We fit out server and network racks for offices in countries that use Schuko plugs, and our customers need a mains power strip that takes up one rack unit. We want a plain, passive strip of eight outlets to sell under our own label.

1. Mounting: 19-inch racks to IEC 60297, one unit (44.45 mm). Panel 482.6 x 43.6 mm, M6 screws at 465.1 x 31.75 mm, 450 mm clear between the posts. At most 50 mm deep. The buyer can face the outlets forward, up or down without extra parts. It goes in and out from the front with a screwdriver.
2. Outlets: eight CEE 7/3 in one row, all usable at once with angled CEE 7/7 plugs. These have a body 36.8 mm across and pins 4.8 x 19 mm at 19 mm centres. Their cord neck is 16 mm wide, leaves square to the line of the pins and reaches 52 mm from the plug's centre. Europlugs must fit too.
3. Supply: fixed 2 m cord with a CEE 7/7 plug, leaving behind the posts.
4. Rating: 250 V AC, 16 A in total, continuous, in dry rack air up to 40 °C. No switch, lamp or fuse.
5. Safety: IP20. Earth makes before the pins. At least 3 mm through air between live metal and earthed metal, and between poles. Earth path of 0.1 ohm or less from the supply plug to every outlet and all touchable metal. Plastics that hold live metal pass the 125 °C ball-pressure test.
6. Handling: a plug pulls out with 54 N at most, and each contact holds a single 4 mm pin with at least 2 N. Any outlet takes 150 N pushed in and 100 N sideways. The front takes a thumb's push of 100 N anywhere. The cord takes a pull of 60 N.
7. Mass: 0.85 kg or less with cord, so that a carton of ten stays under 10 kg.
8. Volume and cost: 50,000 a year, at 14 euros each ex works, cord included.

# The design

**Eight angled plugs in one row**

The rack fixes the length. With 450 mm between the posts, I make the body 435 mm over its end caps, which leaves room for screw heads. The outlets decide the rest.

A plug is 36.8 mm across, so a pitch of 43 mm leaves 6.2 mm between plugs. The cord necks are the harder matter. If the pins stand one above the other, two straight conductors 19 mm apart could feed all eight outlets, but each neck then leaves along the row. The next plug begins 43 - 18.4 = 24.6 mm away and the neck reaches 52, so they collide. If the pins lie along the row, the necks leave up or down, but both pins sit at mid-height, so a straight bar behind them would meet both poles.

Turning each outlet by 45 degrees solves both. The pins lie 19 x sin 45 = 13.4 mm apart in height, so two straight bars serve the row. A neck passes the next plug with 43 x sin 45 - 18.4 - 8 = 4 mm to spare.

**Bars or wires**

Wiring eight outlets in a chain takes 21 links and 42 hand-made ends, which 14 euros won't bear. With bars, the cord needs three soldered joints and the case one earth lead. The contacts are riveted and the earth springs welded on in jigs.

Each live bar is tinned copper, 5.5 x 1.4 mm. At its 2.1 mm holes, 16 A gives 16 / (3.4 x 1.4) = 3.4 A/mm2. Over 350 mm it has about 0.8 milliohm, so it sheds 0.2 W at full load. Its holes lie to both sides of every outlet, so one bar serves either pole.

The earth bar is brass, 5.3 x 1 mm, because brass spot-welds to bronze springs far more readily than copper does. It has about 4 milliohms, little beside the 27 of the cord's earth core.

**The body**

A channel of folded steel is the obvious cheap body. At 1 mm sheet it weighs 137 x 1 x 429 mm x 7.85 g/cm3 = 0.46 kg, and the strip would reach 1.04 kg. Even 0.8 mm sheet goes over the limit, and it would still need parts to hold screws and guide the outlets. An aluminium extrusion has about 211 mm2 of section, weighs 0.24 kg and includes those features.

So the housing is 6063-T6 with 1.3 mm walls. Two lips leave a mouth of 39.2 mm. Two open screw ports run along the side walls, and their front faces back up the outlets. It is sawn to 429 mm and drilled for an earth stud.

The depth adds up from the front: a well of 17.5 mm, pins of 19, a gap of 1.1, the bar's 1.4, air of 3.7 and the wall's 1.3. That makes 44 mm. The brief allows 50, so I make the height 44 as well. A square section lets the end brackets turn by quarters.

**What the plug touches**

One moulding with all eight wells would be 344 mm long, and a blemish in one well would scrap eight. I prefer one 43 mm socket, made 400,000 times a year. It slides behind the lips, where its flange overlaps each lip by 1.1 mm.

Should the socket hold the live metal too? Then it would have to pass at 125 °C. Instead a separate polycarbonate carrier behind each socket holds the bars, and sockets, blanks and caps can be cheaper ABS V0. The bars drop onto pegs in the carriers, which are hot-staked over them.

The pin contact is a U of 0.5 mm phosphor bronze that wraps the bar from behind. Its noses stand 3 mm apart and 11.3 mm below the well's floor, past a Europlug's insulating sleeves. I estimate 19 N a jaw on a 4.8 mm pin and 10 N on a 4 mm pin. The earth spring, 0.8 mm bronze, presses the plug's side strips with about 9 N each. A plug is then squeezed by 4 x 19 + 2 x 9 = 94 N in all. At a friction of 0.5 it pulls out with 47 N. A single 4 mm pin at a friction of 0.17 holds 2 x 10 x 0.17 = 3.4 N.

The earth noses lie 6.5 mm below the face. A pin first touches its contact when the plug is 9.2 mm in, so earth leads by at least 2.7 mm.

**Keeping the channel closed**

A push of 150 N goes from the socket into the ports' front faces, at about 3 MPa. A sideways pull is worse, since it spreads an open channel. If 100 mm of one wall took 100 N as a 40 mm cantilever, its lip would move about 1.7 mm, more than the overlap. So each socket has two hooks that sit in grooves beside the ports. The far hook draws the far wall along, and both walls share the load.

**The ends**

The sockets take 344 mm. A 25 mm blank at the cord end leaves room for the joints, and an 18 mm blank fills the other end. The blanks lap behind their neighbours, so the row's end play never opens a seam onto the bars.

Each cap closes the last 21 mm of the mouth. Set on the cap's face, the bought cord bushing's 7.2 mm head would end 0.3 mm from the post. I sink it into a cup in the cap, flush with the bracket.

The ears are 2 mm steel S355MC, pierced and bent, then nickel plated. In 1.5 mm of soft DC01 they would do only with the outlets forward. Pushing 150 N on the last outlet puts 125 N on the nearer ear. With the post's edge about 7 mm from the middle of the leg's sheet, the bend would see 125 x 7 / 9 mm3 = 97 MPa, below the 140 at which DC01 may yield. With the outlets up or down, the push acts about 21 mm behind the flange and twists the ear as well. The two 12 mm strips beside the bend's window then take 125 x 21 / 19 = 138 N each. One is drawn forward and hangs on the M6 screw's head, about 9 mm from the middle of the leg's sheet, so it would see 138 x 9 / 4.5 mm3 = 276 MPa. A side pull of 100 N at the face puts 83 N on that ear and 83 / 2 + 83 x 22 / 19 = 138 N on one strip, which is as bad. A thumb's 100 N near the rear edge of the end cap, 15 mm further back, gives 95 x 36 / 19 = 180 N a strip, or 360 MPa. At 2 mm a strip has 8 mm3 and sees 180 x 9 / 8 = 203 MPa, against the 355 at which S355MC may yield. DC01 of 3 mm would hold as well, but would bring the strip to the full 0.85 kg. Between screw head and post 2 mm remain. The flange thickens forward and stands 0.5 mm proud of the outlets' face, as on a turned ear it clears the front screw's head by only 0.2 mm. Four screw places on one circle allow the quarter turns.

Cord set, bushing, screws, rivets, washers, stud, nut, lug and sleeves are bought. The mouldings have 0.6 degree of draft, and only the socket's mould needs slides. All bronze parts come off progressive dies.

**Assembly**

Contacts are riveted to the live bars, and these staked to eight carriers in a jig. The cord, already threaded through ear, cap and sleeves, is soldered on in the open. The earth bar with its springs goes on next and takes the cord's earth core and the earth lead, and a socket snaps over each carrier. The row slides into the housing from the end away from the earth stud, and the earth lead is bolted to the stud. Blanks, caps, bushing and ears follow. Toothed washers under the four end screws bond the ears. Every strip is tested for earth continuity, wiring and insulation.

**Check against the brief**

1. Mounting: met, except that the ears can't yet be turned safely. The ears are 482.6 x 43.6 mm with slots for the M6 pattern. The body is 44 mm high and deep, which is 0.4 higher than the ears but inside the unit's 44.45 if the extrusion's drawing allows at most 0.45 over, and 446 mm long over the screw heads. The ears' flanges bring the depth to 44.5. When the ears are turned, one screw on each sits in a place that is open on one side. The end screws also hold the caps, so turning the ears can bare live metal. The caps need a hold of their own. The strip comes out plain end first, as the cord leaves behind a post.
2. Outlets: met, with 4 mm between neck and next plug. Europlugs fit the grooves.
3. Supply: met where the rack is open behind the post's front flange. Only 5.5 mm lie between ear and post, so the cord must run on behind the flange before it bends. Does the buyer also have racks with posts closed there? For those a bend of three cord diameters takes 4 x 8.2 = 33 mm, so the body must get 27 mm shorter at the cord end, and the ear there longer and stiffer. The row must then move towards the plain end, and whether the joints still find room is to be checked.
4. Rating: not shown. The bars carry 3.4 A/mm2 at the holes, but the cord's cores 16 / 1.5 = 10.7, and cable tables allow such a cord 16 A at 30 °C and less at 40 °C. Its maker must confirm it, or the cores must grow to 2.5 mm2. That adds 0.05 kg of copper, which must then be saved elsewhere. Temperature rise is to be tested. The building's breaker is the only protection.
5. Safety: IP20 met, as no opening that leads inside is wider than 6 mm, where 12.5 is allowed. Earth first: met. Clearance: met, at 3.3 mm from the bars to the back wall with a carrier resting on it. That is a thin margin, to be measured on the first carriers. The contacts' bases and rivet heads lie nearer to that wall, but the carrier's 1.1 mm floor stands between. Earth path: about 31 milliohms in cord and bar, with the joints to be tested. The ears' washers are clamped through the caps' ABS, which creeps, so their bond is to be tested after heat ageing too. If it slackens, the caps need metal spacers. Ball pressure: to be tested on the carrier.
6. Handling: 47 N and 3.4 N are estimates, to be tested. The ears bear the 150 N push, the side pull and the thumb's push with the outlets facing any way, at 203 MPa of the 355 they can take. The push, side pull, thumb and cord loads are to be tested. The lips under side pull and the caps' thin tongues under a thumb are the places to watch.
7. Mass: 0.82 kg as drawn, against 0.85. The ears are 0.06 kg of that. The cord set's 0.26 kg is assumed and extrusion walls vary, so both are to be weighed before release.
8. Cost: not costed, so the 14 euros are still open. Quotes for 50,000 a year must settle them before tooling. Bars in place of wiring, ABS for the mouldings that show and one repeated socket serve it. The price is that nothing inside can be repaired.

**Open points**

The model that follows doesn't show this yet:
- A cord end for closed posts. It holds up the release only if the buyer has such racks.
- Caps that stay on while the ears are turned.

design.py (build123d, millimetres) builds the pieces and their assembly, and ends with product, the parts list, where each made piece names the folder of its shop programs. Its other words: bodies: what moves as one, the first standing still; joins: how the copies of a body hold; cables: drawn only; order: each copy with the way it comes from, and how far; stands: false if it is held, hung or bolted down; mounted: what a wall, door or bench holds; set: formed after fitting; yearly: how many are made in a year; spec: the ratings, loads, sizes and flows of such a product; tools: tool points with their payload.

FILE: design.py
"""1U rack power strip: eight Schuko outlets in an aluminium profile, 250 V 16 A."""
from math import cos, radians, sin, tan

from build123d import *


# Housing; it and the modules are built with x along the strip, y across it and z inward from the face
SIDE, CORNER_R = 44, 1
HOUSING_L = 429
ALU_WALL = 1.3
MOUTH, LIP_T = 39.2, 1.2
TRACK_H, TRACK_T = 42, 2  # grooves behind the lips, for the modules' flanges
SCREW_R = 17  # end screws, from the middle of the section
PORT_D, PORT_OUT, PORT_SLIT = 2.8, 5.4, 1.5  # screw ports; their front faces back the modules
RAIL_W, RAIL_DEEP, RAIL_R = 1.7, 1.6, 0.7  # a groove between each port and its wall, for the sockets' hooks
STUD_X, STUD_D, STUD_L = 205, 4, 10  # earth stud; the wired row slides in from the other end
MID = SIDE / 2
BACK = SIDE - ALU_WALL
RAIL_Y = MID - ALU_WALL - RAIL_W

# The row of modules
OUTLETS, PITCH = 8, 43
LONG_BLANK, SHORT_BLANK, TONGUE, CAP_T = 25, 18, 21, 3
FACE_H, FACE_T, SEAM = 38.6, 2.5, 0.3
FLANGE_H, REBATE, LEAD_IN = 41.4, 1.4, 0.8  # what runs behind the lips
BLANK_T, SKIRTS, SKIRT_T, CAP_SKIRTS = 2.7, 38.4, 2, 41
BLANK_RIB_H, LAP, LAP_W, LAP_T = 6, 2, 33, 1.2  # a blank laps behind both its neighbours, so no seam opens onto the bars
PLAY = 0.1  # each module is so much shorter than its place
DRAFT, ROOT_R = 0.6, 0.5  # of all mouldings
ROW_START = -HOUSING_L / 2 + TONGUE + LONG_BLANK
ROW_END = ROW_START + OUTLETS * PITCH
SOCKET_X = [ROW_START + (k + 0.5) * PITCH for k in range(OUTLETS)]
END_X = HOUSING_L / 2 + CAP_T

# Outlet to CEE 7/3, for pins 4.8 x 19
TURN = 45
WELL_D, WELL_DEEP = 38.4, 17.5
PIN_HOLE, PINS_APART = 5.5, 19
FLATS, FLAT_L, GROOVE, GROOVE_MOUTH = 33, 22, 5.5, 8.2  # the grooves flare for the ends of a Europlug, EN 50075
RIM_GAP = 11  # so far the well runs out to each lip, which is its rim there
EARTH_SLOT, EARTH_SLOT_R = 6, 14  # lets each spring nose into the well
EARTH_STOP_R = 21.1  # the slot's back wall stops the spring's tip short of a set
WELL_WALL, FLOOR_T = 1.2, 1.6
HOOK_L, HOOK_T, HOOK_H, HOOK_PLAY = 14, 1, 1.4, 0.2  # hooks tie the housing's walls together
CHAMBER, CHAMBER_OUT, CHAMBER_H = (7.4, 5.6), (10.2, 7.7), 4.4  # round each pin
LOOP_Y, LOOP_W, LOOP_T, LOOP_H = 12.8, 12, 1.3, 6.3  # snap loops for the carrier
WINDOW_W, WINDOW_H, SNAP_PLAY = 7, 2.85, 0.25
GUIDE, GUIDE_AT, GUIDE_PLAY = (1.1, 3, 1.4), 9.5, 0.2  # ribs beside the earth spring's base
SEAT = WELL_DEEP + FLOOR_T
CUP_R = WELL_D / 2 + WELL_WALL
PIN_X, PIN_Y = PINS_APART / 2 * cos(radians(TURN)), PINS_APART / 2 * sin(radians(TURN))
PINS = [(PIN_X, -PIN_Y), (-PIN_X, PIN_Y)]  # line, neutral

# Springs: thickness, inside radius, and from the middle outward each (length, bend that follows)
SPRING_T, SPRING_R, SPRING_W = 0.8, 1.6, 4.5
SPRING_LEGS = [(18.3, 90), (8.2, 40), (6.6, -90), (5, 0)]  # noses 29 apart: 9 N on a plug's strips of 32
SPLIT_W, SPLIT_Z = 0.8, 7.5  # a slit parts each nose in two, from this height
CONTACT_T, CONTACT_R = 0.5, 1
CONTACT_LEGS = [(4.35, 104), (11, -44), (2.6, 0)]  # noses 3 apart, past a Europlug's sleeves: 8 N on a pin of 3.8, 19 N on 4.8
ROOT_L, LIP_W, TAPER_Z, JAW_R = 9, 5.5, (5.4, 10.1), 6  # along the bar, each jaw narrows between these heights
RIVET_AT, CHANNEL_END = 11.5, 14.5  # the root runs on as a low channel, so the rivet sits clear of what bends

# Bars
BAR_Z, BAR_W, BAR_T, BAR_R = 37.6, 5.5, 1.4, 1.2  # over 3 of air to the housing, also when a carrier rests on it
BAR_START, BAR_L, BAR_TAIL = ROW_START - 7, 350, 11
RIVET_D, RIVET_HEAD, RIVET_HEAD_T, BAR_HOLE = 2, 3.5, 1.2, 2.1
PEG_X, RIVET_X = 16.5, PIN_X - RIVET_AT  # holes to both sides of each outlet, so one bar serves either pole
BAR_HOLES = [BAR_START - x + side * dx for x in SOCKET_X for dx in (PEG_X, RIVET_X) for side in (-1, 1)]
EARTH_W, EARTH_T = 5.3, 1  # lies between the sockets' chambers
EARTH_START, EARTH_L = ROW_START - 12, 365
EYE_D, EYE_END = 1.8, 2.5  # solder eyes
EARTH_Z = SEAT + SPRING_T
BAR_BACK = BAR_Z + BAR_T
CONTACT_Z = BAR_BACK + CONTACT_T

# Carrier: it alone holds the live metal
CARRIER_L, CARRIER_W, CARRIER_WALL, CARRIER_FLOOR = 42.4, 25.4, 1.2, 1.1  # the gap to the next one takes the gate's vestige
BARB_W, BARB_H, BARB_L, BARB_Z = 6.6, 0.75, 2.5, 23.1
RIB_T, JAW_ROOM, JAW_STOP_Z, PAD_GAP = 1.5, 4.55, 26, 0.1
PEG_D, PEG_L, PEG_HEAD, PEG_HEAD_T = 1.9, 4.4, 3.6, 0.8
FOOT_Z = BACK - 0.4
FLOOR_Z = FOOT_Z - CARRIER_FLOOR

# Ear to IEC 60297, 1U: the slots take M6 screws at 465.1 x 31.75
PANEL_W, EAR_H, EAR_T, EAR_R, EAR_CORNER = 482.6, 43.6, 2, 1, 4
SLOT_L, SLOT_W, SLOTS_APART, SLOT_PITCH = 15, 7.2, 462, 31.75 / 2
NECK_W, BEND_WINDOW = 31, 7
LOBE_W, LOBE_R = 12, 3  # the leg is an octagon round the cord
SCREW_HOLE, EAR_CORD_HOLE = 3.9, 18
EAR_OUT = PANEL_W / 2 - END_X
SLOT_Z = SLOTS_APART / 2 - END_X
FLANGE_X = 20.5  # the flange's back, which on a turned ear just clears the front screw's head
BEND_X = FLANGE_X - EAR_R

# Bought parts
CORD_D, CORE_D = 8.2, 3
BUSH_HOLE, BUSH_FLATS, BUSH_HEAD, BUSH_HEAD_T, BUSH_TAIL = 14, 12.6, 17, 7.2, 10.8
BUSH_PANEL, BUSH_WALL = 3, 2.7
BUSH_SUNK = BUSH_HEAD_T - EAR_T  # its head ends flush with the ear, clear of the rack's post
WASHER_T, EAR_WASHER_T, LOCK_T, LUG_T, LUG_BARREL, SLEEVE_T = 0.8, 0.6, 0.9, 0.75, 3.3, 0.5
PLUG_D, PLUG_H, PLUG_NOSE, PLUG_CORD_Z, PLUG_REACH = 36.8, 32, 18, 7.5, 52  # angled CEE 7/7
PLUG_AT = (-300, -90, 0)

UP = (Align.CENTER, Align.CENTER, Align.MIN)
DOWN = (Align.CENTER, Align.CENTER, Align.MAX)


def level(z, turn=0):
    """A sketch plane z behind the face; turned, its x runs through the pin holes."""
    return Plane.XY.offset(z).rotated((0, 0, -turn))


def housing_section():
    with BuildSketch() as section:
        with Locations((0, MID)):
            RectangleRounded(SIDE, SIDE, CORNER_R)
        with Locations((0, (LIP_T + BACK) / 2)):
            RectangleRounded(SIDE - 2 * ALU_WALL, BACK - LIP_T, 0.4, mode=Mode.SUBTRACT)
        with Locations((0, LIP_T + TRACK_T / 2)):
            RectangleRounded(TRACK_H, TRACK_T, 0.25, mode=Mode.SUBTRACT)
        Rectangle(MOUTH, 4 * LIP_T, mode=Mode.SUBTRACT)
        with Locations((0, MID)), PolarLocations(SCREW_R, 2):
            Circle(PORT_OUT / 2)
            Rectangle(MID - SCREW_R - ALU_WALL / 2, PORT_OUT, align=(Align.MIN, Align.CENTER))
            Circle(PORT_D / 2, mode=Mode.SUBTRACT)
            Rectangle(PORT_OUT, PORT_SLIT, align=(Align.MAX, Align.CENTER), mode=Mode.SUBTRACT)
        with Locations((0, MID - PORT_OUT / 2)), GridLocations(2 * RAIL_Y + RAIL_W, 0, 2, 1):
            RectangleRounded(RAIL_W, 2 * RAIL_DEEP, RAIL_R, mode=Mode.SUBTRACT)
        for y, z, radius in ((MOUTH / 2, 0, 0.3), (MOUTH / 2, LIP_T, 0.3), (RAIL_Y, MID - PORT_OUT / 2, 0.25), (MID - ALU_WALL, MID + PORT_OUT / 2, 0.4)):
            fillet([section.vertices().sort_by_distance((side * y, z))[0] for side in (-1, 1)], radius)
    return section.sketch


def make_housing():
    with BuildPart() as housing:
        with BuildSketch(Plane.YZ):
            add(housing_section())
        extrude(amount=HOUSING_L / 2, both=True)
        with Locations((STUD_X, 0, SIDE)):
            Hole(STUD_D / 2, 2 * ALU_WALL)
    return housing.part


def face_plate(length, thickness):
    """A module's face, rebated for the lips; its chamfered ends make the seams."""
    with BuildPart() as plate:
        Box(length - PLAY, FACE_H, REBATE, align=UP)
        chamfer(plate.edges().filter_by(Axis.Y).group_by(Axis.Z)[0], SEAM)
        with BuildSketch(level(REBATE)) as flange:
            Rectangle(length - PLAY, FLANGE_H)
            chamfer(flange.vertices(), LEAD_IN)
        extrude(amount=thickness - REBATE)
    return plate.part


def guide_flats():
    near, far, groove, mouth = FLATS / 2, MID, GROOVE / 2, GROOVE_MOUTH / 2
    with BuildPart() as flats:
        with BuildSketch(level(WELL_DEEP, TURN)):
            Polygon((near, mouth), (near + mouth - groove, groove), (far, groove), (far, FLAT_L / 2), (near, FLAT_L / 2), align=None)
            mirror(about=Plane.XZ)
            mirror(about=Plane.YZ)
        extrude(amount=-WELL_DEEP, taper=DRAFT)
        chamfer(flats.edges().group_by(Axis.Z)[0], LEAD_IN)
    return flats.part


def well():
    """The room for a plug: recess, guide flats with their grooves, and pin holes."""
    with BuildPart() as room:
        with BuildSketch():
            Circle(WELL_D / 2)
        extrude(amount=WELL_DEEP, taper=DRAFT)
        add(guide_flats(), mode=Mode.SUBTRACT)
        fillet(room.edges().group_by(Axis.Z)[-1], ROOT_R)
        with BuildSketch(level(WELL_DEEP)):
            with Locations(*PINS):
                Circle(PIN_HOLE / 2)
        extrude(amount=FLOOR_T)
    return room.part


def snap_window(reach):
    """The window of one snap loop, from the loop's inner face outward."""
    with BuildPart() as window:
        with Locations((0, LOOP_Y, BARB_Z + SNAP_PLAY)):
            Box(WINDOW_W, reach, WINDOW_H, align=(Align.CENTER, Align.MIN, Align.MAX))
    return window.part


def make_socket():
    """Face and well; it touches nothing live."""
    walls = 2 * WELL_WALL + 0.3  # what both drafts leave
    with BuildPart() as socket:
        add(face_plate(PITCH, FACE_T))
        Box(RIM_GAP, SIDE, REBATE, align=UP, mode=Mode.SUBTRACT)
        with BuildSketch(level(FACE_T, TURN)):  # the cup follows the flats and grooves
            Rectangle(FLATS + walls, 2 * SIDE)
            Rectangle(2 * SIDE, GROOVE_MOUTH + walls / 2)
            Circle(CUP_R, mode=Mode.INTERSECT)
        extrude(amount=SEAT - FACE_T, taper=DRAFT)
        with BuildSketch(level(FACE_T, TURN)):  # walls round the earth slots
            Rectangle(EARTH_SLOT + walls, 2 * EARTH_STOP_R + walls)
        extrude(amount=SEAT - FACE_T, taper=DRAFT)
        with BuildSketch(level(FACE_T)):  # pads under the hooks
            Rectangle(HOOK_L, 2 * CUP_R + 0.1)
        extrude(amount=SEAT - FACE_T, taper=DRAFT)
        with BuildSketch(level(SEAT)):  # hooks, with round ends to lead them in
            with GridLocations(0, 2 * (RAIL_Y + HOOK_PLAY) + HOOK_T, 1, 2):
                SlotOverall(HOOK_L - 0.5, HOOK_T)
        extrude(amount=HOOK_H)
        with BuildSketch(level(SEAT)):  # chambers shield the pins from the earth bar
            with Locations(*PINS):
                Rectangle(*CHAMBER_OUT)
        extrude(amount=CHAMBER_H, taper=DRAFT)
        with BuildSketch(level(SEAT)):
            with Locations(*PINS):
                Rectangle(*CHAMBER)
        extrude(amount=CHAMBER_H, taper=-DRAFT, mode=Mode.SUBTRACT)
        with BuildSketch(level(SEAT)):
            with GridLocations(0, 2 * LOOP_Y + LOOP_T, 1, 2):
                Rectangle(LOOP_W, LOOP_T)
        extrude(amount=LOOP_H, taper=DRAFT)
        with PolarLocations(0, 2):
            add(snap_window(2 * LOOP_T), mode=Mode.SUBTRACT)
        with Locations(level(SEAT, TURN)), GridLocations(SPRING_W + 2 * GUIDE_PLAY + GUIDE[0], 2 * GUIDE_AT, 2, 2):
            Box(*GUIDE, align=UP)
        with BuildSketch(level(SEAT, TURN)):  # the earth spring comes in from behind
            Rectangle(EARTH_SLOT, 2 * EARTH_STOP_R)
            Rectangle(SIDE, 2 * EARTH_SLOT_R, mode=Mode.SUBTRACT)
        extrude(amount=FACE_T - SEAT, taper=DRAFT, mode=Mode.SUBTRACT)
        add(well(), mode=Mode.SUBTRACT)
    return socket.part


def carrier_block():
    with BuildPart() as block:
        with BuildSketch(level(BARB_Z)):
            Rectangle(CARRIER_L, CARRIER_W)
        extrude(amount=FOOT_Z - BARB_Z, taper=DRAFT)
        with BuildSketch(level(BARB_Z)):
            Rectangle(CARRIER_L, CARRIER_W)
        extrude(amount=SEAT - BARB_Z, taper=DRAFT)
    return block.part


def make_carrier(staked=True):
    inside = CARRIER_W - 2 * CARRIER_WALL
    with BuildPart() as carrier:
        add(carrier_block())
        with BuildSketch(level(SEAT)):
            Rectangle(2 * CARRIER_L, inside)
        extrude(amount=FLOOR_Z - SEAT, taper=DRAFT, mode=Mode.SUBTRACT)
        with BuildSketch(level(SEAT, TURN)):  # room for the earth spring to flex
            Rectangle(EARTH_SLOT, SIDE)
        extrude(amount=SPRING_T + EARTH_T, mode=Mode.SUBTRACT)
        with BuildSketch(level(FLOOR_Z)):  # parts the poles, and bears on the earth bar
            Rectangle(CARRIER_L - 1, RIB_T)
        extrude(amount=EARTH_Z + EARTH_T - FLOOR_Z, taper=DRAFT)
        fillet(carrier.edges().filter_by(Axis.X).filter_by_position(Axis.Z, FLOOR_Z - 0.1, FLOOR_Z + 0.1), ROOT_R)
        with BuildSketch(level(FLOOR_Z)):  # ribs stop the inner jaws short of a set, as the walls do the outer ones
            with PolarLocations(0, 2), Locations((-PIN_X, 0)):
                Rectangle(RIB_T, PIN_Y - JAW_ROOM, align=(Align.CENTER, Align.MIN))
        extrude(amount=JAW_STOP_Z - FLOOR_Z, taper=DRAFT)
        with Locations(level(FLOOR_Z)), Locations(*PINS):  # pads back the contacts as a plug goes in
            Box(ROOT_L, CARRIER_WALL, FLOOR_Z - CONTACT_Z - PAD_GAP, align=DOWN)
        steps = [(FLOOR_Z, PEG_HEAD, FLOOR_Z - BAR_BACK)]  # each bar lies on two bosses, whose pegs are hot-staked over it
        steps += [(BAR_BACK, PEG_D, BAR_T), (BAR_Z, PEG_HEAD, PEG_HEAD_T)] if staked else [(BAR_BACK, PEG_D, PEG_L)]
        for z, d, height in steps:
            with BuildSketch(level(z)), GridLocations(2 * PEG_X, 2 * PIN_Y, 2, 2):
                Circle(d / 2)
            extrude(amount=-height, taper=DRAFT)
        root, tip = CARRIER_W / 2 - 0.1, CARRIER_W / 2 + BARB_H
        with BuildSketch(Plane.YZ):
            Polygon((root, BARB_Z), (root, BARB_Z - BARB_L), (tip, BARB_Z - 0.5), (tip, BARB_Z), align=None)
            mirror(about=Plane.YZ)
        extrude(amount=BARB_W / 2, both=True)
    return carrier.part


def make_blank(length):
    with BuildPart() as blank:
        add(face_plate(length, BLANK_T))
        with BuildSketch(level(BLANK_T)):
            with GridLocations(0, SKIRTS - SKIRT_T, 1, 2):
                Rectangle(length - PLAY, SKIRT_T)
        extrude(amount=SEAT - BLANK_T, taper=DRAFT)
        with BuildSketch(level(BLANK_T)):  # two ribs bear a thumb's push
            with GridLocations(length - PLAY - RIB_T, 0, 2, 1):
                Rectangle(RIB_T, SKIRTS - SKIRT_T)
        extrude(amount=BLANK_RIB_H, taper=DRAFT)
        with BuildSketch(level(BLANK_T)):  # the laps clear a socket's cup at either end
            with GridLocations(length, 0, 2, 1):
                Rectangle(2 * LAP, LAP_W)
            Rectangle(length - RIB_T, SIDE, mode=Mode.SUBTRACT)
            with GridLocations(length + PITCH, 0, 2, 1):
                Circle(CUP_R + 2 * PLAY, mode=Mode.SUBTRACT)
        extrude(amount=LAP_T)
    return blank.part


def make_long_blank():
    return make_blank(LONG_BLANK)


def make_short_blank():
    return make_blank(SHORT_BLANK)


def make_end_cap():
    """The plate's outer face lies on x = 0; the tongue enters the housing."""
    face, flange, skirt = FACE_H / 2, CAP_SKIRTS / 2, CAP_SKIRTS / 2 - CAP_T
    with BuildPart() as cap:
        with BuildSketch(Plane.YZ.offset(CAP_T)):
            with Locations((0, MID)):
                RectangleRounded(SIDE, SIDE, CORNER_R)
                with PolarLocations(SCREW_R, 2):
                    Circle(SCREW_HOLE / 2, mode=Mode.SUBTRACT)
        extrude(amount=-CAP_T, taper=DRAFT)
        with BuildSketch(Plane.YZ.offset(CAP_T)) as section:
            Polygon((0, 0), (face, 0), (face, REBATE), (flange, REBATE), (flange, SEAT), (skirt, SEAT), (skirt, BLANK_T), (0, BLANK_T), align=None)
            mirror(about=Plane.YZ)
            fillet([v for v in section.vertices() if v.Y == BLANK_T], 2 * ROOT_R)
        extrude(amount=TONGUE - PLAY, taper=DRAFT)
        chamfer(cap.faces().sort_by(Axis.X)[-1].edges().sort_by(Axis.Z)[0], SEAM)
    return cap.part


def bushing_pocket():
    with BuildPart() as pocket:
        with BuildSketch(Plane.YZ), Locations((0, MID)):
            Circle(EAR_CORD_HOLE / 2)
        extrude(amount=BUSH_SUNK, taper=DRAFT)
    return pocket.part


def make_cord_cap():
    with BuildPart() as cap:
        add(make_end_cap())
        with BuildSketch(Plane.YZ.offset(CAP_T)), Locations((0, MID)):  # a cup takes the bushing's head
            Circle(EAR_CORD_HOLE / 2 + BUSH_WALL)
        extrude(amount=BUSH_SUNK + BUSH_WALL - CAP_T, taper=DRAFT)
        add(bushing_pocket(), mode=Mode.SUBTRACT)
        with BuildSketch(Plane.YZ.offset(BUSH_SUNK)), Locations((0, MID)):  # its hole with two flats
            Circle(BUSH_HOLE / 2)
            Rectangle(BUSH_FLATS, SIDE, mode=Mode.INTERSECT)
        extrude(amount=BUSH_WALL, mode=Mode.SUBTRACT)
    return cap.part


def leg_edge():
    """One side of the ear's leg as (x, y, corner radius), from its far end to the neck."""
    top, lobe, neck = EAR_H / 2, LOBE_W / 2, NECK_W / 2
    return [(-top, lobe, LOBE_R), (-lobe, top, LOBE_R), (lobe, top, LOBE_R), (lobe + top - neck, neck, LOBE_R)]


def make_ear():
    """The leg lies on z = 0 round the cord; four screw places let it be turned by quarters."""
    edge = leg_edge()
    with BuildPart() as ear:
        with BuildSketch() as leg:
            side = [(x, y) for x, y, _ in edge] + [(BEND_X, NECK_W / 2)]
            Polygon(*[(x, -y) for x, y in side], *side[::-1], align=None)
            fillet(leg.vertices().filter_by_position(Axis.X, -SIDE, BEND_X - 1), LOBE_R)
            Circle(EAR_CORD_HOLE / 2, mode=Mode.SUBTRACT)
            with PolarLocations(SCREW_R, 4):
                Circle(SCREW_HOLE / 2, mode=Mode.SUBTRACT)
            with Locations((SCREW_R, 0)):  # the front place opens into the window
                Rectangle(MID, SCREW_HOLE, align=(Align.MIN, Align.CENTER), mode=Mode.SUBTRACT)
        extrude(amount=EAR_T)
        with BuildSketch(Plane.YZ.offset(BEND_X)):
            Rectangle(NECK_W, EAR_T, align=(Align.CENTER, Align.MIN))
            Rectangle(BEND_WINDOW, 3 * EAR_T, mode=Mode.SUBTRACT)
        revolve(axis=Axis((BEND_X, 0, EAR_T + EAR_R), (0, -1, 0)), revolution_arc=90)
        with BuildSketch(Plane.YZ.offset(FLANGE_X)) as flange:
            with Locations((0, EAR_OUT)):
                Rectangle(EAR_H, EAR_OUT - EAR_T - EAR_R, align=(Align.CENTER, Align.MAX))
            fillet(flange.vertices().group_by(Axis.Y)[-1], EAR_CORNER)
            with Locations((0, SLOT_Z)), GridLocations(SLOT_PITCH, 0, 3, 1):
                SlotOverall(SLOT_L, SLOT_W, rotation=90, mode=Mode.SUBTRACT)
        extrude(amount=EAR_T)
    return ear.part


def u_spring(legs, t, width, radius):
    """A strip bent to a symmetric U; its base lies on z = 0."""
    x, z, heading, side = 0, t / 2, 0, []
    for length, bend in legs:
        x, z = x + length * cos(radians(heading)), z + length * sin(radians(heading))
        heading += bend
        side.append((x, z))
    with BuildPart() as spring:
        with BuildLine(Plane.XZ) as path:
            FilletPolyline(*[(-x, z) for x, z in side[::-1]], *side, radius=radius + t / 2)
        with BuildSketch(Plane(path.line @ 0, x_dir=(0, 1, 0), z_dir=path.line % 0)):
            Rectangle(width, t)
        sweep()
    return spring.part

def make_earth_spring():
    with BuildPart() as spring:
        add(u_spring(SPRING_LEGS, SPRING_T, SPRING_W, SPRING_R))
        with Locations((0, 0, SPLIT_Z)):
            Box(SIDE, SPLIT_W, MID, align=UP, mode=Mode.SUBTRACT)
    return spring.part


def make_pin_contact():
    """A U clip round the bar, which runs along y; the pin enters along z at the origin."""
    root, lip, end, (low, high) = ROOT_L / 2, LIP_W / 2, CHANNEL_END, TAPER_Z
    with BuildPart() as contact:
        add(u_spring(CONTACT_LEGS, CONTACT_T, 2 * end, CONTACT_R))
        with BuildSketch(Plane.YZ) as side:
            Polygon((-root, -1), (end, -1), (end, low), (root, low), (lip, high), (lip, MID), (-lip, MID), (-lip, high), (-root, low), align=None)
            fillet(side.vertices().sort_by_distance((root, low))[0], JAW_R)
        extrude(amount=MID, both=True, mode=Mode.INTERSECT)
        with Locations((0, RIVET_AT)):
            Hole(BAR_HOLE / 2)
    return contact.part

def make_live_bar():
    """Runs from its upturned solder tail at x = 0 toward -x."""
    with BuildPart() as bar:
        with BuildLine(Plane.XZ):
            FilletPolyline((-BAR_L, BAR_T / 2), (-BAR_T / 2, BAR_T / 2), (-BAR_T / 2, BAR_TAIL), radius=BAR_R + BAR_T / 2)
        with BuildSketch(Plane.YZ.offset(-BAR_L)):
            Rectangle(BAR_W, BAR_T, align=(Align.CENTER, Align.MIN))
        sweep()
        with Locations(Plane.YZ), Locations((0, BAR_TAIL - EYE_END)):
            Hole(EYE_D / 2, 2 * BAR_T)
        with Locations(*[(x, 0) for x in BAR_HOLES]):
            Hole(BAR_HOLE / 2, 2 * BAR_T)
    return bar.part


def make_earth_bar():
    with BuildPart() as bar:
        Box(EARTH_L, EARTH_W, EARTH_T, align=(Align.MIN, Align.CENTER, Align.MIN))
        with Locations((EYE_END, 0), (EARTH_L - EYE_END, 0)):
            Hole(EYE_D / 2)
    return bar.part


def make_end_screw():
    with BuildPart() as screw:
        with BuildSketch(Plane.XZ) as half:
            Polygon((0, -16), (0.35, -16), (1.75, -13.2), (1.75, 0), (3.3, 0), (3.3, 2.9), (0, 2.9), align=None)
            fillet(half.vertices().group_by(Axis.X)[-1].sort_by(Axis.Y)[-1], 1.4)
        revolve()
        with Locations((0, 0, 2.9)), PolarLocations(0, 2, angular_range=180):
            Box(3.6, 0.8, 1.8, align=DOWN, mode=Mode.SUBTRACT)
    return screw.part


def make_rivet():
    with BuildPart() as rivet:
        grip, shank, head = BAR_T + CONTACT_T, RIVET_D / 2, RIVET_HEAD / 2
        with BuildSketch(Plane.XZ):
            with BuildLine():
                Polyline((head, 0), (shank, 0), (shank, -grip), (head, -grip))
                TangentArc((0, RIVET_HEAD_T), (head, 0), tangent=(1, 0))
                TangentArc((0, -grip - RIVET_HEAD_T), (head, -grip), tangent=(1, 0))
                Line((0, RIVET_HEAD_T), (0, -grip - RIVET_HEAD_T))
            make_face()
        revolve()
    return rivet.part


def make_stud():
    with BuildPart() as stud:
        Cylinder(STUD_D / 2, STUD_L, align=UP)
        chamfer(stud.edges().sort_by(Axis.Z)[-1], 0.45)
    return stud.part


def toothed_washer(bore, outside, height):
    """As high as its twisted teeth stand when it is tight."""
    with BuildPart() as washer:
        with BuildSketch():
            Circle(outside / 2)
            Circle(bore / 2, mode=Mode.SUBTRACT)
            with PolarLocations(outside / 2, 11):
                Rectangle(1.8, 0.5, mode=Mode.SUBTRACT)
        extrude(amount=height)
    return washer.part


def make_toothed_washer():
    return toothed_washer(4.3, 8, WASHER_T)


def make_ear_washer():
    return toothed_washer(3.7, 7, EAR_WASHER_T)


def make_lock_washer():
    with BuildPart() as washer:
        Cylinder(3.8, LOCK_T, align=UP)
        Hole(2.3)
        Box(4, 0.3, 4, align=(Align.MIN, Align.CENTER, Align.CENTER), mode=Mode.SUBTRACT)
    return washer.part


def make_nut():
    with BuildPart() as nut:
        with BuildSketch():
            RegularPolygon(3.5, 6, major_radius=False, rotation=30)
            Circle(STUD_D / 2, mode=Mode.SUBTRACT)
        extrude(amount=3.2)
    return nut.part


def make_lug():
    with BuildPart() as lug:
        with BuildSketch():
            Circle(4)
            Rectangle(6.8, 2.8, align=(Align.MIN, Align.CENTER))
            Circle(2.15, mode=Mode.SUBTRACT)
        extrude(amount=LUG_T)
        with BuildSketch(Plane.YZ.offset(6.2)):
            with Locations((0, LUG_BARREL / 2)):
                Circle(LUG_BARREL / 2)
                Circle(LUG_BARREL / 2 - LUG_T, mode=Mode.SUBTRACT)
        extrude(amount=4.8)
    return lug.part


def make_sleeve():
    """Shrunk onto a live bar's tail, and over the core that lies beside it."""
    with BuildPart() as sleeve:
        for grow, mode in ((2 * SLEEVE_T, Mode.ADD), (-0.05, Mode.SUBTRACT)):
            for z, t in ((3, BAR_T), (4.5, BAR_T), (6.5, BAR_T + CORE_D), (BAR_TAIL + 3, BAR_T + CORE_D)):
                with BuildSketch(level(z)), Locations((t / 2 - BAR_T, 0)):
                    Rectangle(t + grow, BAR_W + grow)
            loft(ruled=True, mode=mode)
    return sleeve.part


def make_bushing():
    """Its head stands on z = 0; the cone snaps behind the cap."""
    with BuildPart() as bushing:
        Cylinder(BUSH_HOLE / 2 - 0.1, BUSH_PANEL + 0.1, align=DOWN)
        with Locations((0, 0, -BUSH_TAIL)):
            Cone(BUSH_HOLE / 2 - 0.9, BUSH_HOLE / 2 + 0.5, BUSH_TAIL - BUSH_PANEL - 0.1, align=UP)
        Box(SIDE, BUSH_FLATS - 0.2, SIDE, mode=Mode.INTERSECT)
        with BuildSketch():
            Circle(BUSH_HEAD / 2)
            Rectangle(SIDE, BUSH_FLATS + 2.4, mode=Mode.INTERSECT)
        extrude(amount=BUSH_HEAD_T)
        fillet(bushing.faces().sort_by(Axis.Z)[-1].edges(), 0.8)
        Hole(4)
        Box(SIDE, 0.3, BUSH_TAIL, align=DOWN, mode=Mode.SUBTRACT)
    return bushing.part


def make_plug():
    """Lies on its back, pins up; the cord leaves toward -x."""
    with BuildPart() as plug:
        Cylinder(PLUG_D / 2, PLUG_H, align=UP)
        chamfer(plug.edges().sort_by(Axis.Z)[0], 7, 5)
        with BuildSketch(level(PLUG_H)):
            with GridLocations(13.5, 36, 2, 2):  # flats, with a guide rib between
                Rectangle(10, 4)
            with GridLocations(36.4, 0, 2, 1):  # channels for the earth strips
                Rectangle(6, 5.5)
            with Locations((10, 0)):
                Circle(2.6)
        extrude(amount=-PLUG_NOSE, mode=Mode.SUBTRACT)
        with Locations((10.5, 0, PLUG_H)):
            Box(11, 7, 0.4, align=DOWN, mode=Mode.SUBTRACT)
        with BuildSketch(Plane.YZ):
            with Locations((0, PLUG_CORD_Z - 0.5)):
                RectangleRounded(16, 14, 3)
        extrude(amount=-26)
        with Locations(Location((-26, 0, PLUG_CORD_Z), (0, -90, 0))):  # ribbed bend relief
            Cylinder(CORD_D / 2 + 0.8, PLUG_REACH - 26, align=UP)
            for k in range(4):
                with Locations((0, 0, 2 + 6.5 * k)):
                    Cylinder(6.8 - 0.4 * k, 4.5, align=UP)
    return plug.part


def make_plug_contacts():
    with BuildPart() as contacts:
        with Locations((0, 0, PLUG_H)), GridLocations(0, PINS_APART, 1, 2):
            Cylinder(2.4, 19, align=UP)
        fillet(contacts.edges().group_by(Axis.Z)[-1], 1.8)
        with Locations((0, 0, PLUG_H)), GridLocations(31.2, 0, 2, 1):
            Box(0.8, 4.5, PLUG_NOSE, align=DOWN)
        with BuildSketch(level(PLUG_H)):  # plate round the hole for a French socket's earth pin
            with Locations((10.5, 0)):
                Rectangle(11, 7)
            with Locations((10, 0)):
                Circle(2.4, mode=Mode.SUBTRACT)
        extrude(amount=-0.4)
    return contacts.part


# Places in the product
FRONT = Location((0, 0, MID), (-90, 0, 0))
FLIP = Rot(0, 180, 0)  # stands a piece on its head, facing the front
ENDS = [Plane((s * END_X, MID, MID), x_dir=(0, -1, 0), z_dir=(s, 0, 0)).location for s in (-1, 1)]
STUD_AT = FRONT * Pos(STUD_X, 0, SIDE) * FLIP

if __name__ == "__main__":
    socket, carrier, spring, contact = make_socket(), make_carrier(), make_earth_spring(), make_pin_contact()
    live_bar, sleeve, ear, screw = make_live_bar(), make_sleeve(), make_ear(), make_end_screw()
    rivet, washer = make_rivet(), make_ear_washer()
    assembly = Compound(children=[
        FRONT * make_housing(),  # Housing-1
        *[FRONT * Pos(x, 0, 0) * socket for x in SOCKET_X],  # Socket
        *[FRONT * Pos(x, 0, 0) * carrier for x in SOCKET_X],  # Carrier
        *[FRONT * Pos(x, 0, EARTH_Z) * Rot(0, 0, 90 - TURN) * FLIP * spring for x in SOCKET_X],  # Earth spring
        FRONT * Pos(EARTH_START, 0, EARTH_Z) * make_earth_bar(),  # Earth bar-1
        *[FRONT * Pos(BAR_START, y, BAR_BACK) * FLIP * live_bar for _, y in PINS],  # Live bar
        *[FRONT * Pos(BAR_START, y, BAR_BACK) * FLIP * sleeve for _, y in PINS],  # Sleeve
        *[FRONT * Pos(x + dx, y, CONTACT_Z) * Rot(0, 0, 90 if dx > 0 else -90) * FLIP * contact for dx, y in PINS for x in SOCKET_X],  # Pin contact
        *[FRONT * Pos(x + side * RIVET_X, -side * PIN_Y, CONTACT_Z) * rivet for side in (1, -1) for x in SOCKET_X],  # Rivet
        FRONT * Pos(ROW_START - LONG_BLANK / 2, 0, 0) * make_long_blank(),  # Long blank-1
        FRONT * Pos(ROW_END + SHORT_BLANK / 2, 0, 0) * make_short_blank(),  # Short blank-1
        FRONT * Pos(-END_X, 0, 0) * make_cord_cap(),  # Cord cap-1
        FRONT * Pos(END_X, 0, 0) * Rot(0, 0, 180) * make_end_cap(),  # End cap-1
        *[end * ear for end in ENDS],  # Ear
        *[end * Pos(0, y, EAR_T) * washer for end in ENDS for y in (-SCREW_R, SCREW_R)],  # Ear washer
        *[end * Pos(0, y, EAR_T + EAR_WASHER_T) * screw for end in ENDS for y in (-SCREW_R, SCREW_R)],  # End screw
        STUD_AT * make_stud(),  # Earth stud-1
        STUD_AT * Pos(0, 0, ALU_WALL) * make_toothed_washer(),  # Toothed washer-1
        STUD_AT * Pos(0, 0, ALU_WALL + WASHER_T) * make_lug(),  # Earth lug-1
        STUD_AT * Pos(0, 0, ALU_WALL + WASHER_T + LUG_T) * make_lock_washer(),  # Lock washer-1
        STUD_AT * Pos(0, 0, ALU_WALL + WASHER_T + LUG_T + LOCK_T) * make_nut(),  # Earth nut-1
        ENDS[0] * Pos(0, 0, -BUSH_SUNK) * make_bushing(),  # Strain relief bushing-1
        Pos(PLUG_AT) * make_plug(),  # Mains plug-1
        Pos(PLUG_AT) * make_plug_contacts(),  # Mains plug contacts-1
    ])


def copies(name, count, first=1):
    return [f"{name}-{k}" for k in range(first, first + count)]


def put(names, way=None, travel=30):
    return {"put": names, "from": way, "travel": travel} if way else {"put": names}


def pole(name, number):
    """Eight contacts are strung on a live bar from its plain end, and riveted."""
    first = (number - 1) * OUTLETS + 1
    return {"group": name, "steps": [put([f"Live bar-{number}"]), put(copies("Pin contact", OUTLETS, first), RIGHT, BAR_L),
                                     put(copies("Rivet", OUTLETS, first), AFT)]}


def wire(finish, d, *points):
    return {"d": d, "finish": finish, "through": [["strip", list(at), list(way)] for at, way in points]}


LEFT, RIGHT, FORE, AFT, TOP = [-1, 0, 0], [1, 0, 0], [0, -1, 0], [0, 1, 0], [0, 0, 1]
CORD_END = -END_X + BUSH_SUNK + BUSH_TAIL + 2
TAIL_X, TAIL_Y = BAR_START - CORE_D / 2, BAR_BACK - BAR_TAIL + EYE_END
CORD_SET = "angled European mains plug CEE 7/7, 250 V 16 A, 2 m cord H05VV-F 3 x 1.5 mm2"
BLACK = "#2e3033 plastic"

product = {
    "name": "1U rack power strip, 8 Schuko outlets",
    "yearly": 50000,
    "pieces": {
        "Housing": {"folder": "housing", "material": "aluminium 6063-T6", "finish": "aluminium"},
        "Socket": {"folder": "socket", "material": "ABS V0", "finish": BLACK},
        "Carrier": {"folder": "carrier", "material": "PC V0", "finish": "dark grey plastic", "set": True},
        "Long blank": {"folder": "long_blank", "material": "ABS V0", "finish": BLACK},
        "Short blank": {"folder": "short_blank", "material": "ABS V0", "finish": BLACK},
        "Cord cap": {"folder": "cord_cap", "material": "ABS V0", "finish": BLACK},
        "End cap": {"folder": "end_cap", "material": "ABS V0", "finish": BLACK},
        "Ear": {"folder": "ear", "material": "steel S355MC", "finish": "nickel"},
        "Earth spring": {"folder": "earth_spring", "material": "phosphor bronze", "finish": "bronze"},  # spring-hard, like the pin contacts
        "Earth bar": {"folder": "earth_bar", "material": "brass C260", "finish": "brass"},
        "Live bar": {"folder": "live_bar", "material": "copper", "finish": "tin"},
        "Pin contact": {"folder": "pin_contact", "material": "phosphor bronze", "finish": "bronze"},
        "Rivet": {"bought": "RIVET 2x1.9", "material": "copper", "finish": "copper"},
        "Ear washer": {"bought": "toothed lock washer DIN 6798 A 3.7", "material": "spring steel", "finish": "zinc steel", "grams": 0.1},  # bonds the ear
        "End screw": {"bought": "TAPPING 3.5x16", "finish": "blackened steel"},
        "Earth stud": {"bought": "STUD M4x10"},
        "Earth nut": {"bought": "ISO4032 M4"},
        "Toothed washer": {"bought": "toothed lock washer DIN 6798 A M4", "material": "spring steel", "finish": "zinc steel", "grams": 0.15},
        "Lock washer": {"bought": "spring lock washer M4, DIN 127 B, 4.1 x 7.6 x 0.9", "material": "zinc steel", "finish": "zinc steel", "grams": 0.2},
        "Earth lug": {"bought": "crimp ring terminal M4, bare, 0.5-1.5 mm2", "material": "copper, tinned", "finish": "tin", "grams": 0.5},
        "Sleeve": {"bought": "heat-shrink sleeve 8/4, 600 V", "material": "polyolefin", "finish": "black plastic", "grams": 0.1},
        "Strain relief bushing": {"bought": "strain relief bushing, hole 14 x 12.6, round cord 8", "material": "pa6", "finish": "black plastic", "grams": 2.1},
        "Mains plug": {"bought": CORD_SET, "material": "pvc", "finish": "black plastic", "grams": 257},
        "Mains plug contacts": {"bought": CORD_SET, "material": "brass, nickel plated", "finish": "nickel", "grams": 7},
    },
    "bodies": {"strip": ["Housing-1"]},
    "joins": [
        *[[name, "Earth bar-1", "weld"] for name in copies("Earth spring", OUTLETS)],  # spot welds
        *[[name, bar, "stake"] for name in copies("Carrier", OUTLETS) for bar in copies("Live bar", 2)],
        *[[a, b, "snap"] for a, b in zip(copies("Carrier", OUTLETS), copies("Socket", OUTLETS))],
        *[[a, b, "press"] for a, b in zip(copies("Sleeve", 2), copies("Live bar", 2))],  # shrunk on with hot air
        ["Earth stud-1", "Housing-1", "press"],  # clinched: the wall flows into the stud's ribbed head and groove
        ["Strain relief bushing-1", "Cord cap-1", "snap"],
    ],
    "cables": [  # the cores are soldered in the bars' eyes; no fuse of its own, the building's 16 A breaker protects it
        wire("black plastic", CORD_D, ((CORD_END, MID, MID), LEFT), ((-END_X - EAR_T, MID, MID), LEFT),
             ((-270, MID, 17), (-1, 0, -0.2)), ((-360, 10, CORD_D / 2), (-1, -0.5, 0)), ((-400, -45, CORD_D / 2), FORE),
             ((PLUG_AT[0] - PLUG_REACH, PLUG_AT[1], PLUG_CORD_Z), RIGHT)),
        *[wire(colour, CORE_D, ((CORD_END, MID - 1, MID + s * 1.7), RIGHT), ((-183, 18, MID + s * PIN_Y), RIGHT),
               ((TAIL_X, TAIL_Y - 7, MID + s * PIN_Y), AFT), ((TAIL_X, TAIL_Y, MID + s * PIN_Y), AFT))
          for colour, s in (("brown plastic", 1), ("blue plastic", -1))],
        wire("#8db600 plastic", CORE_D, ((CORD_END, MID + 2, MID), RIGHT), ((-195, 31, MID), AFT),
             ((-190.5, 37, MID), RIGHT), ((-186, 31, MID), FORE), ((-186, 15, MID), FORE), ((-182, 11, MID), RIGHT),
             ((EARTH_START + EYE_END, 15, MID), AFT), ((EARTH_START + EYE_END, EARTH_Z, MID), AFT)),
        wire("#8db600 plastic", CORE_D, ((EARTH_START + EARTH_L - EYE_END, EARTH_Z + EARTH_T, MID), AFT), ((183, 34, MID), (0.5, 1, 0)),  # earth lead, crimped into the housing's lug
             ((STUD_X - 11, BACK - WASHER_T - LUG_BARREL / 2, MID), RIGHT)),
    ],
    "order": [
        put(["Housing-1"]),
        put(["Earth stud-1"], AFT),
        {"group": "row", "steps": [
            *[put([name], FORE) for name in copies("Carrier", OUTLETS)],  # side by side in a jig
            pole("line", 1),
            put(["@line"], FORE),
            pole("neutral", 2),
            put(["@neutral"], FORE),
            put(copies("Sleeve", 2), FORE),  # the cord is threaded through ear, cap and sleeves and soldered on here, in the open
            {"group": "earth", "steps": [put(["Earth bar-1"]), put(copies("Earth spring", OUTLETS), FORE)]},
            put(["@earth"], FORE),
            *[put([name], FORE, 40) for name in copies("Socket", OUTLETS)],
        ]},
        put(["@row"], LEFT, 410),
        *[put([name], FORE, 50) for name in ("Toothed washer-1", "Earth lug-1", "Lock washer-1", "Earth nut-1")],
        put(["Long blank-1"], LEFT, 60),
        put(["Short blank-1"], RIGHT, 60),
        put(["Cord cap-1"], LEFT),
        put(["End cap-1"], RIGHT),
        put(["Strain relief bushing-1"], LEFT),
        put(["Ear-1"], LEFT),
        put(["Ear-2"], RIGHT),
        *[put(copies(name, 2, first), way) for first, way in ((1, LEFT), (3, RIGHT)) for name in ("Ear washer", "End screw")],
        put(["Mains plug-1", "Mains plug contacts-1"], TOP),  # comes moulded on the cord
    ],
    "stands": False, "mounted": copies("Ear", 2),  # by the rack's own M6 screws; it may also lie on a desk
    "spec": {
        "volts": 250, "watts": 4000, "ip": 20, "grams": 820,
        "mates": [["Ear-1", "rack 19 1U"]],
        "swap": {"pull": FORE, "grip": "Ear-2", "tools": True},
        "amps": {name: 16 for name in copies("Live bar", 2) + ["Pin contact-1"]},
        "live": {name: 250 for name in copies("Live bar", 2) + copies("Pin contact", 2 * OUTLETS) + copies("Rivet", 2 * OUTLETS)},
        "loads": [{"on": "Socket-4", "newtons": 54, "way": FORE}, {"on": "Socket-8", "newtons": 150, "way": AFT},
                  {"on": "Socket-5", "newtons": 100, "way": [0, 0, -1]}, {"on": "Pin contact-4", "newtons": 27, "way": FORE},
                  *[{"on": name, "newtons": 100, "way": AFT} for name in ("Long blank-1", "Short blank-1")],
                  {"on": "End cap-1", "newtons": 100, "way": AFT, "at": [HOUSING_L / 2 - TONGUE / 2, 0, MID]},
                  {"on": "Housing-1", "newtons": 250, "way": RIGHT},
                  {"on": "Strain relief bushing-1", "newtons": 60, "way": LEFT}],
    },
}
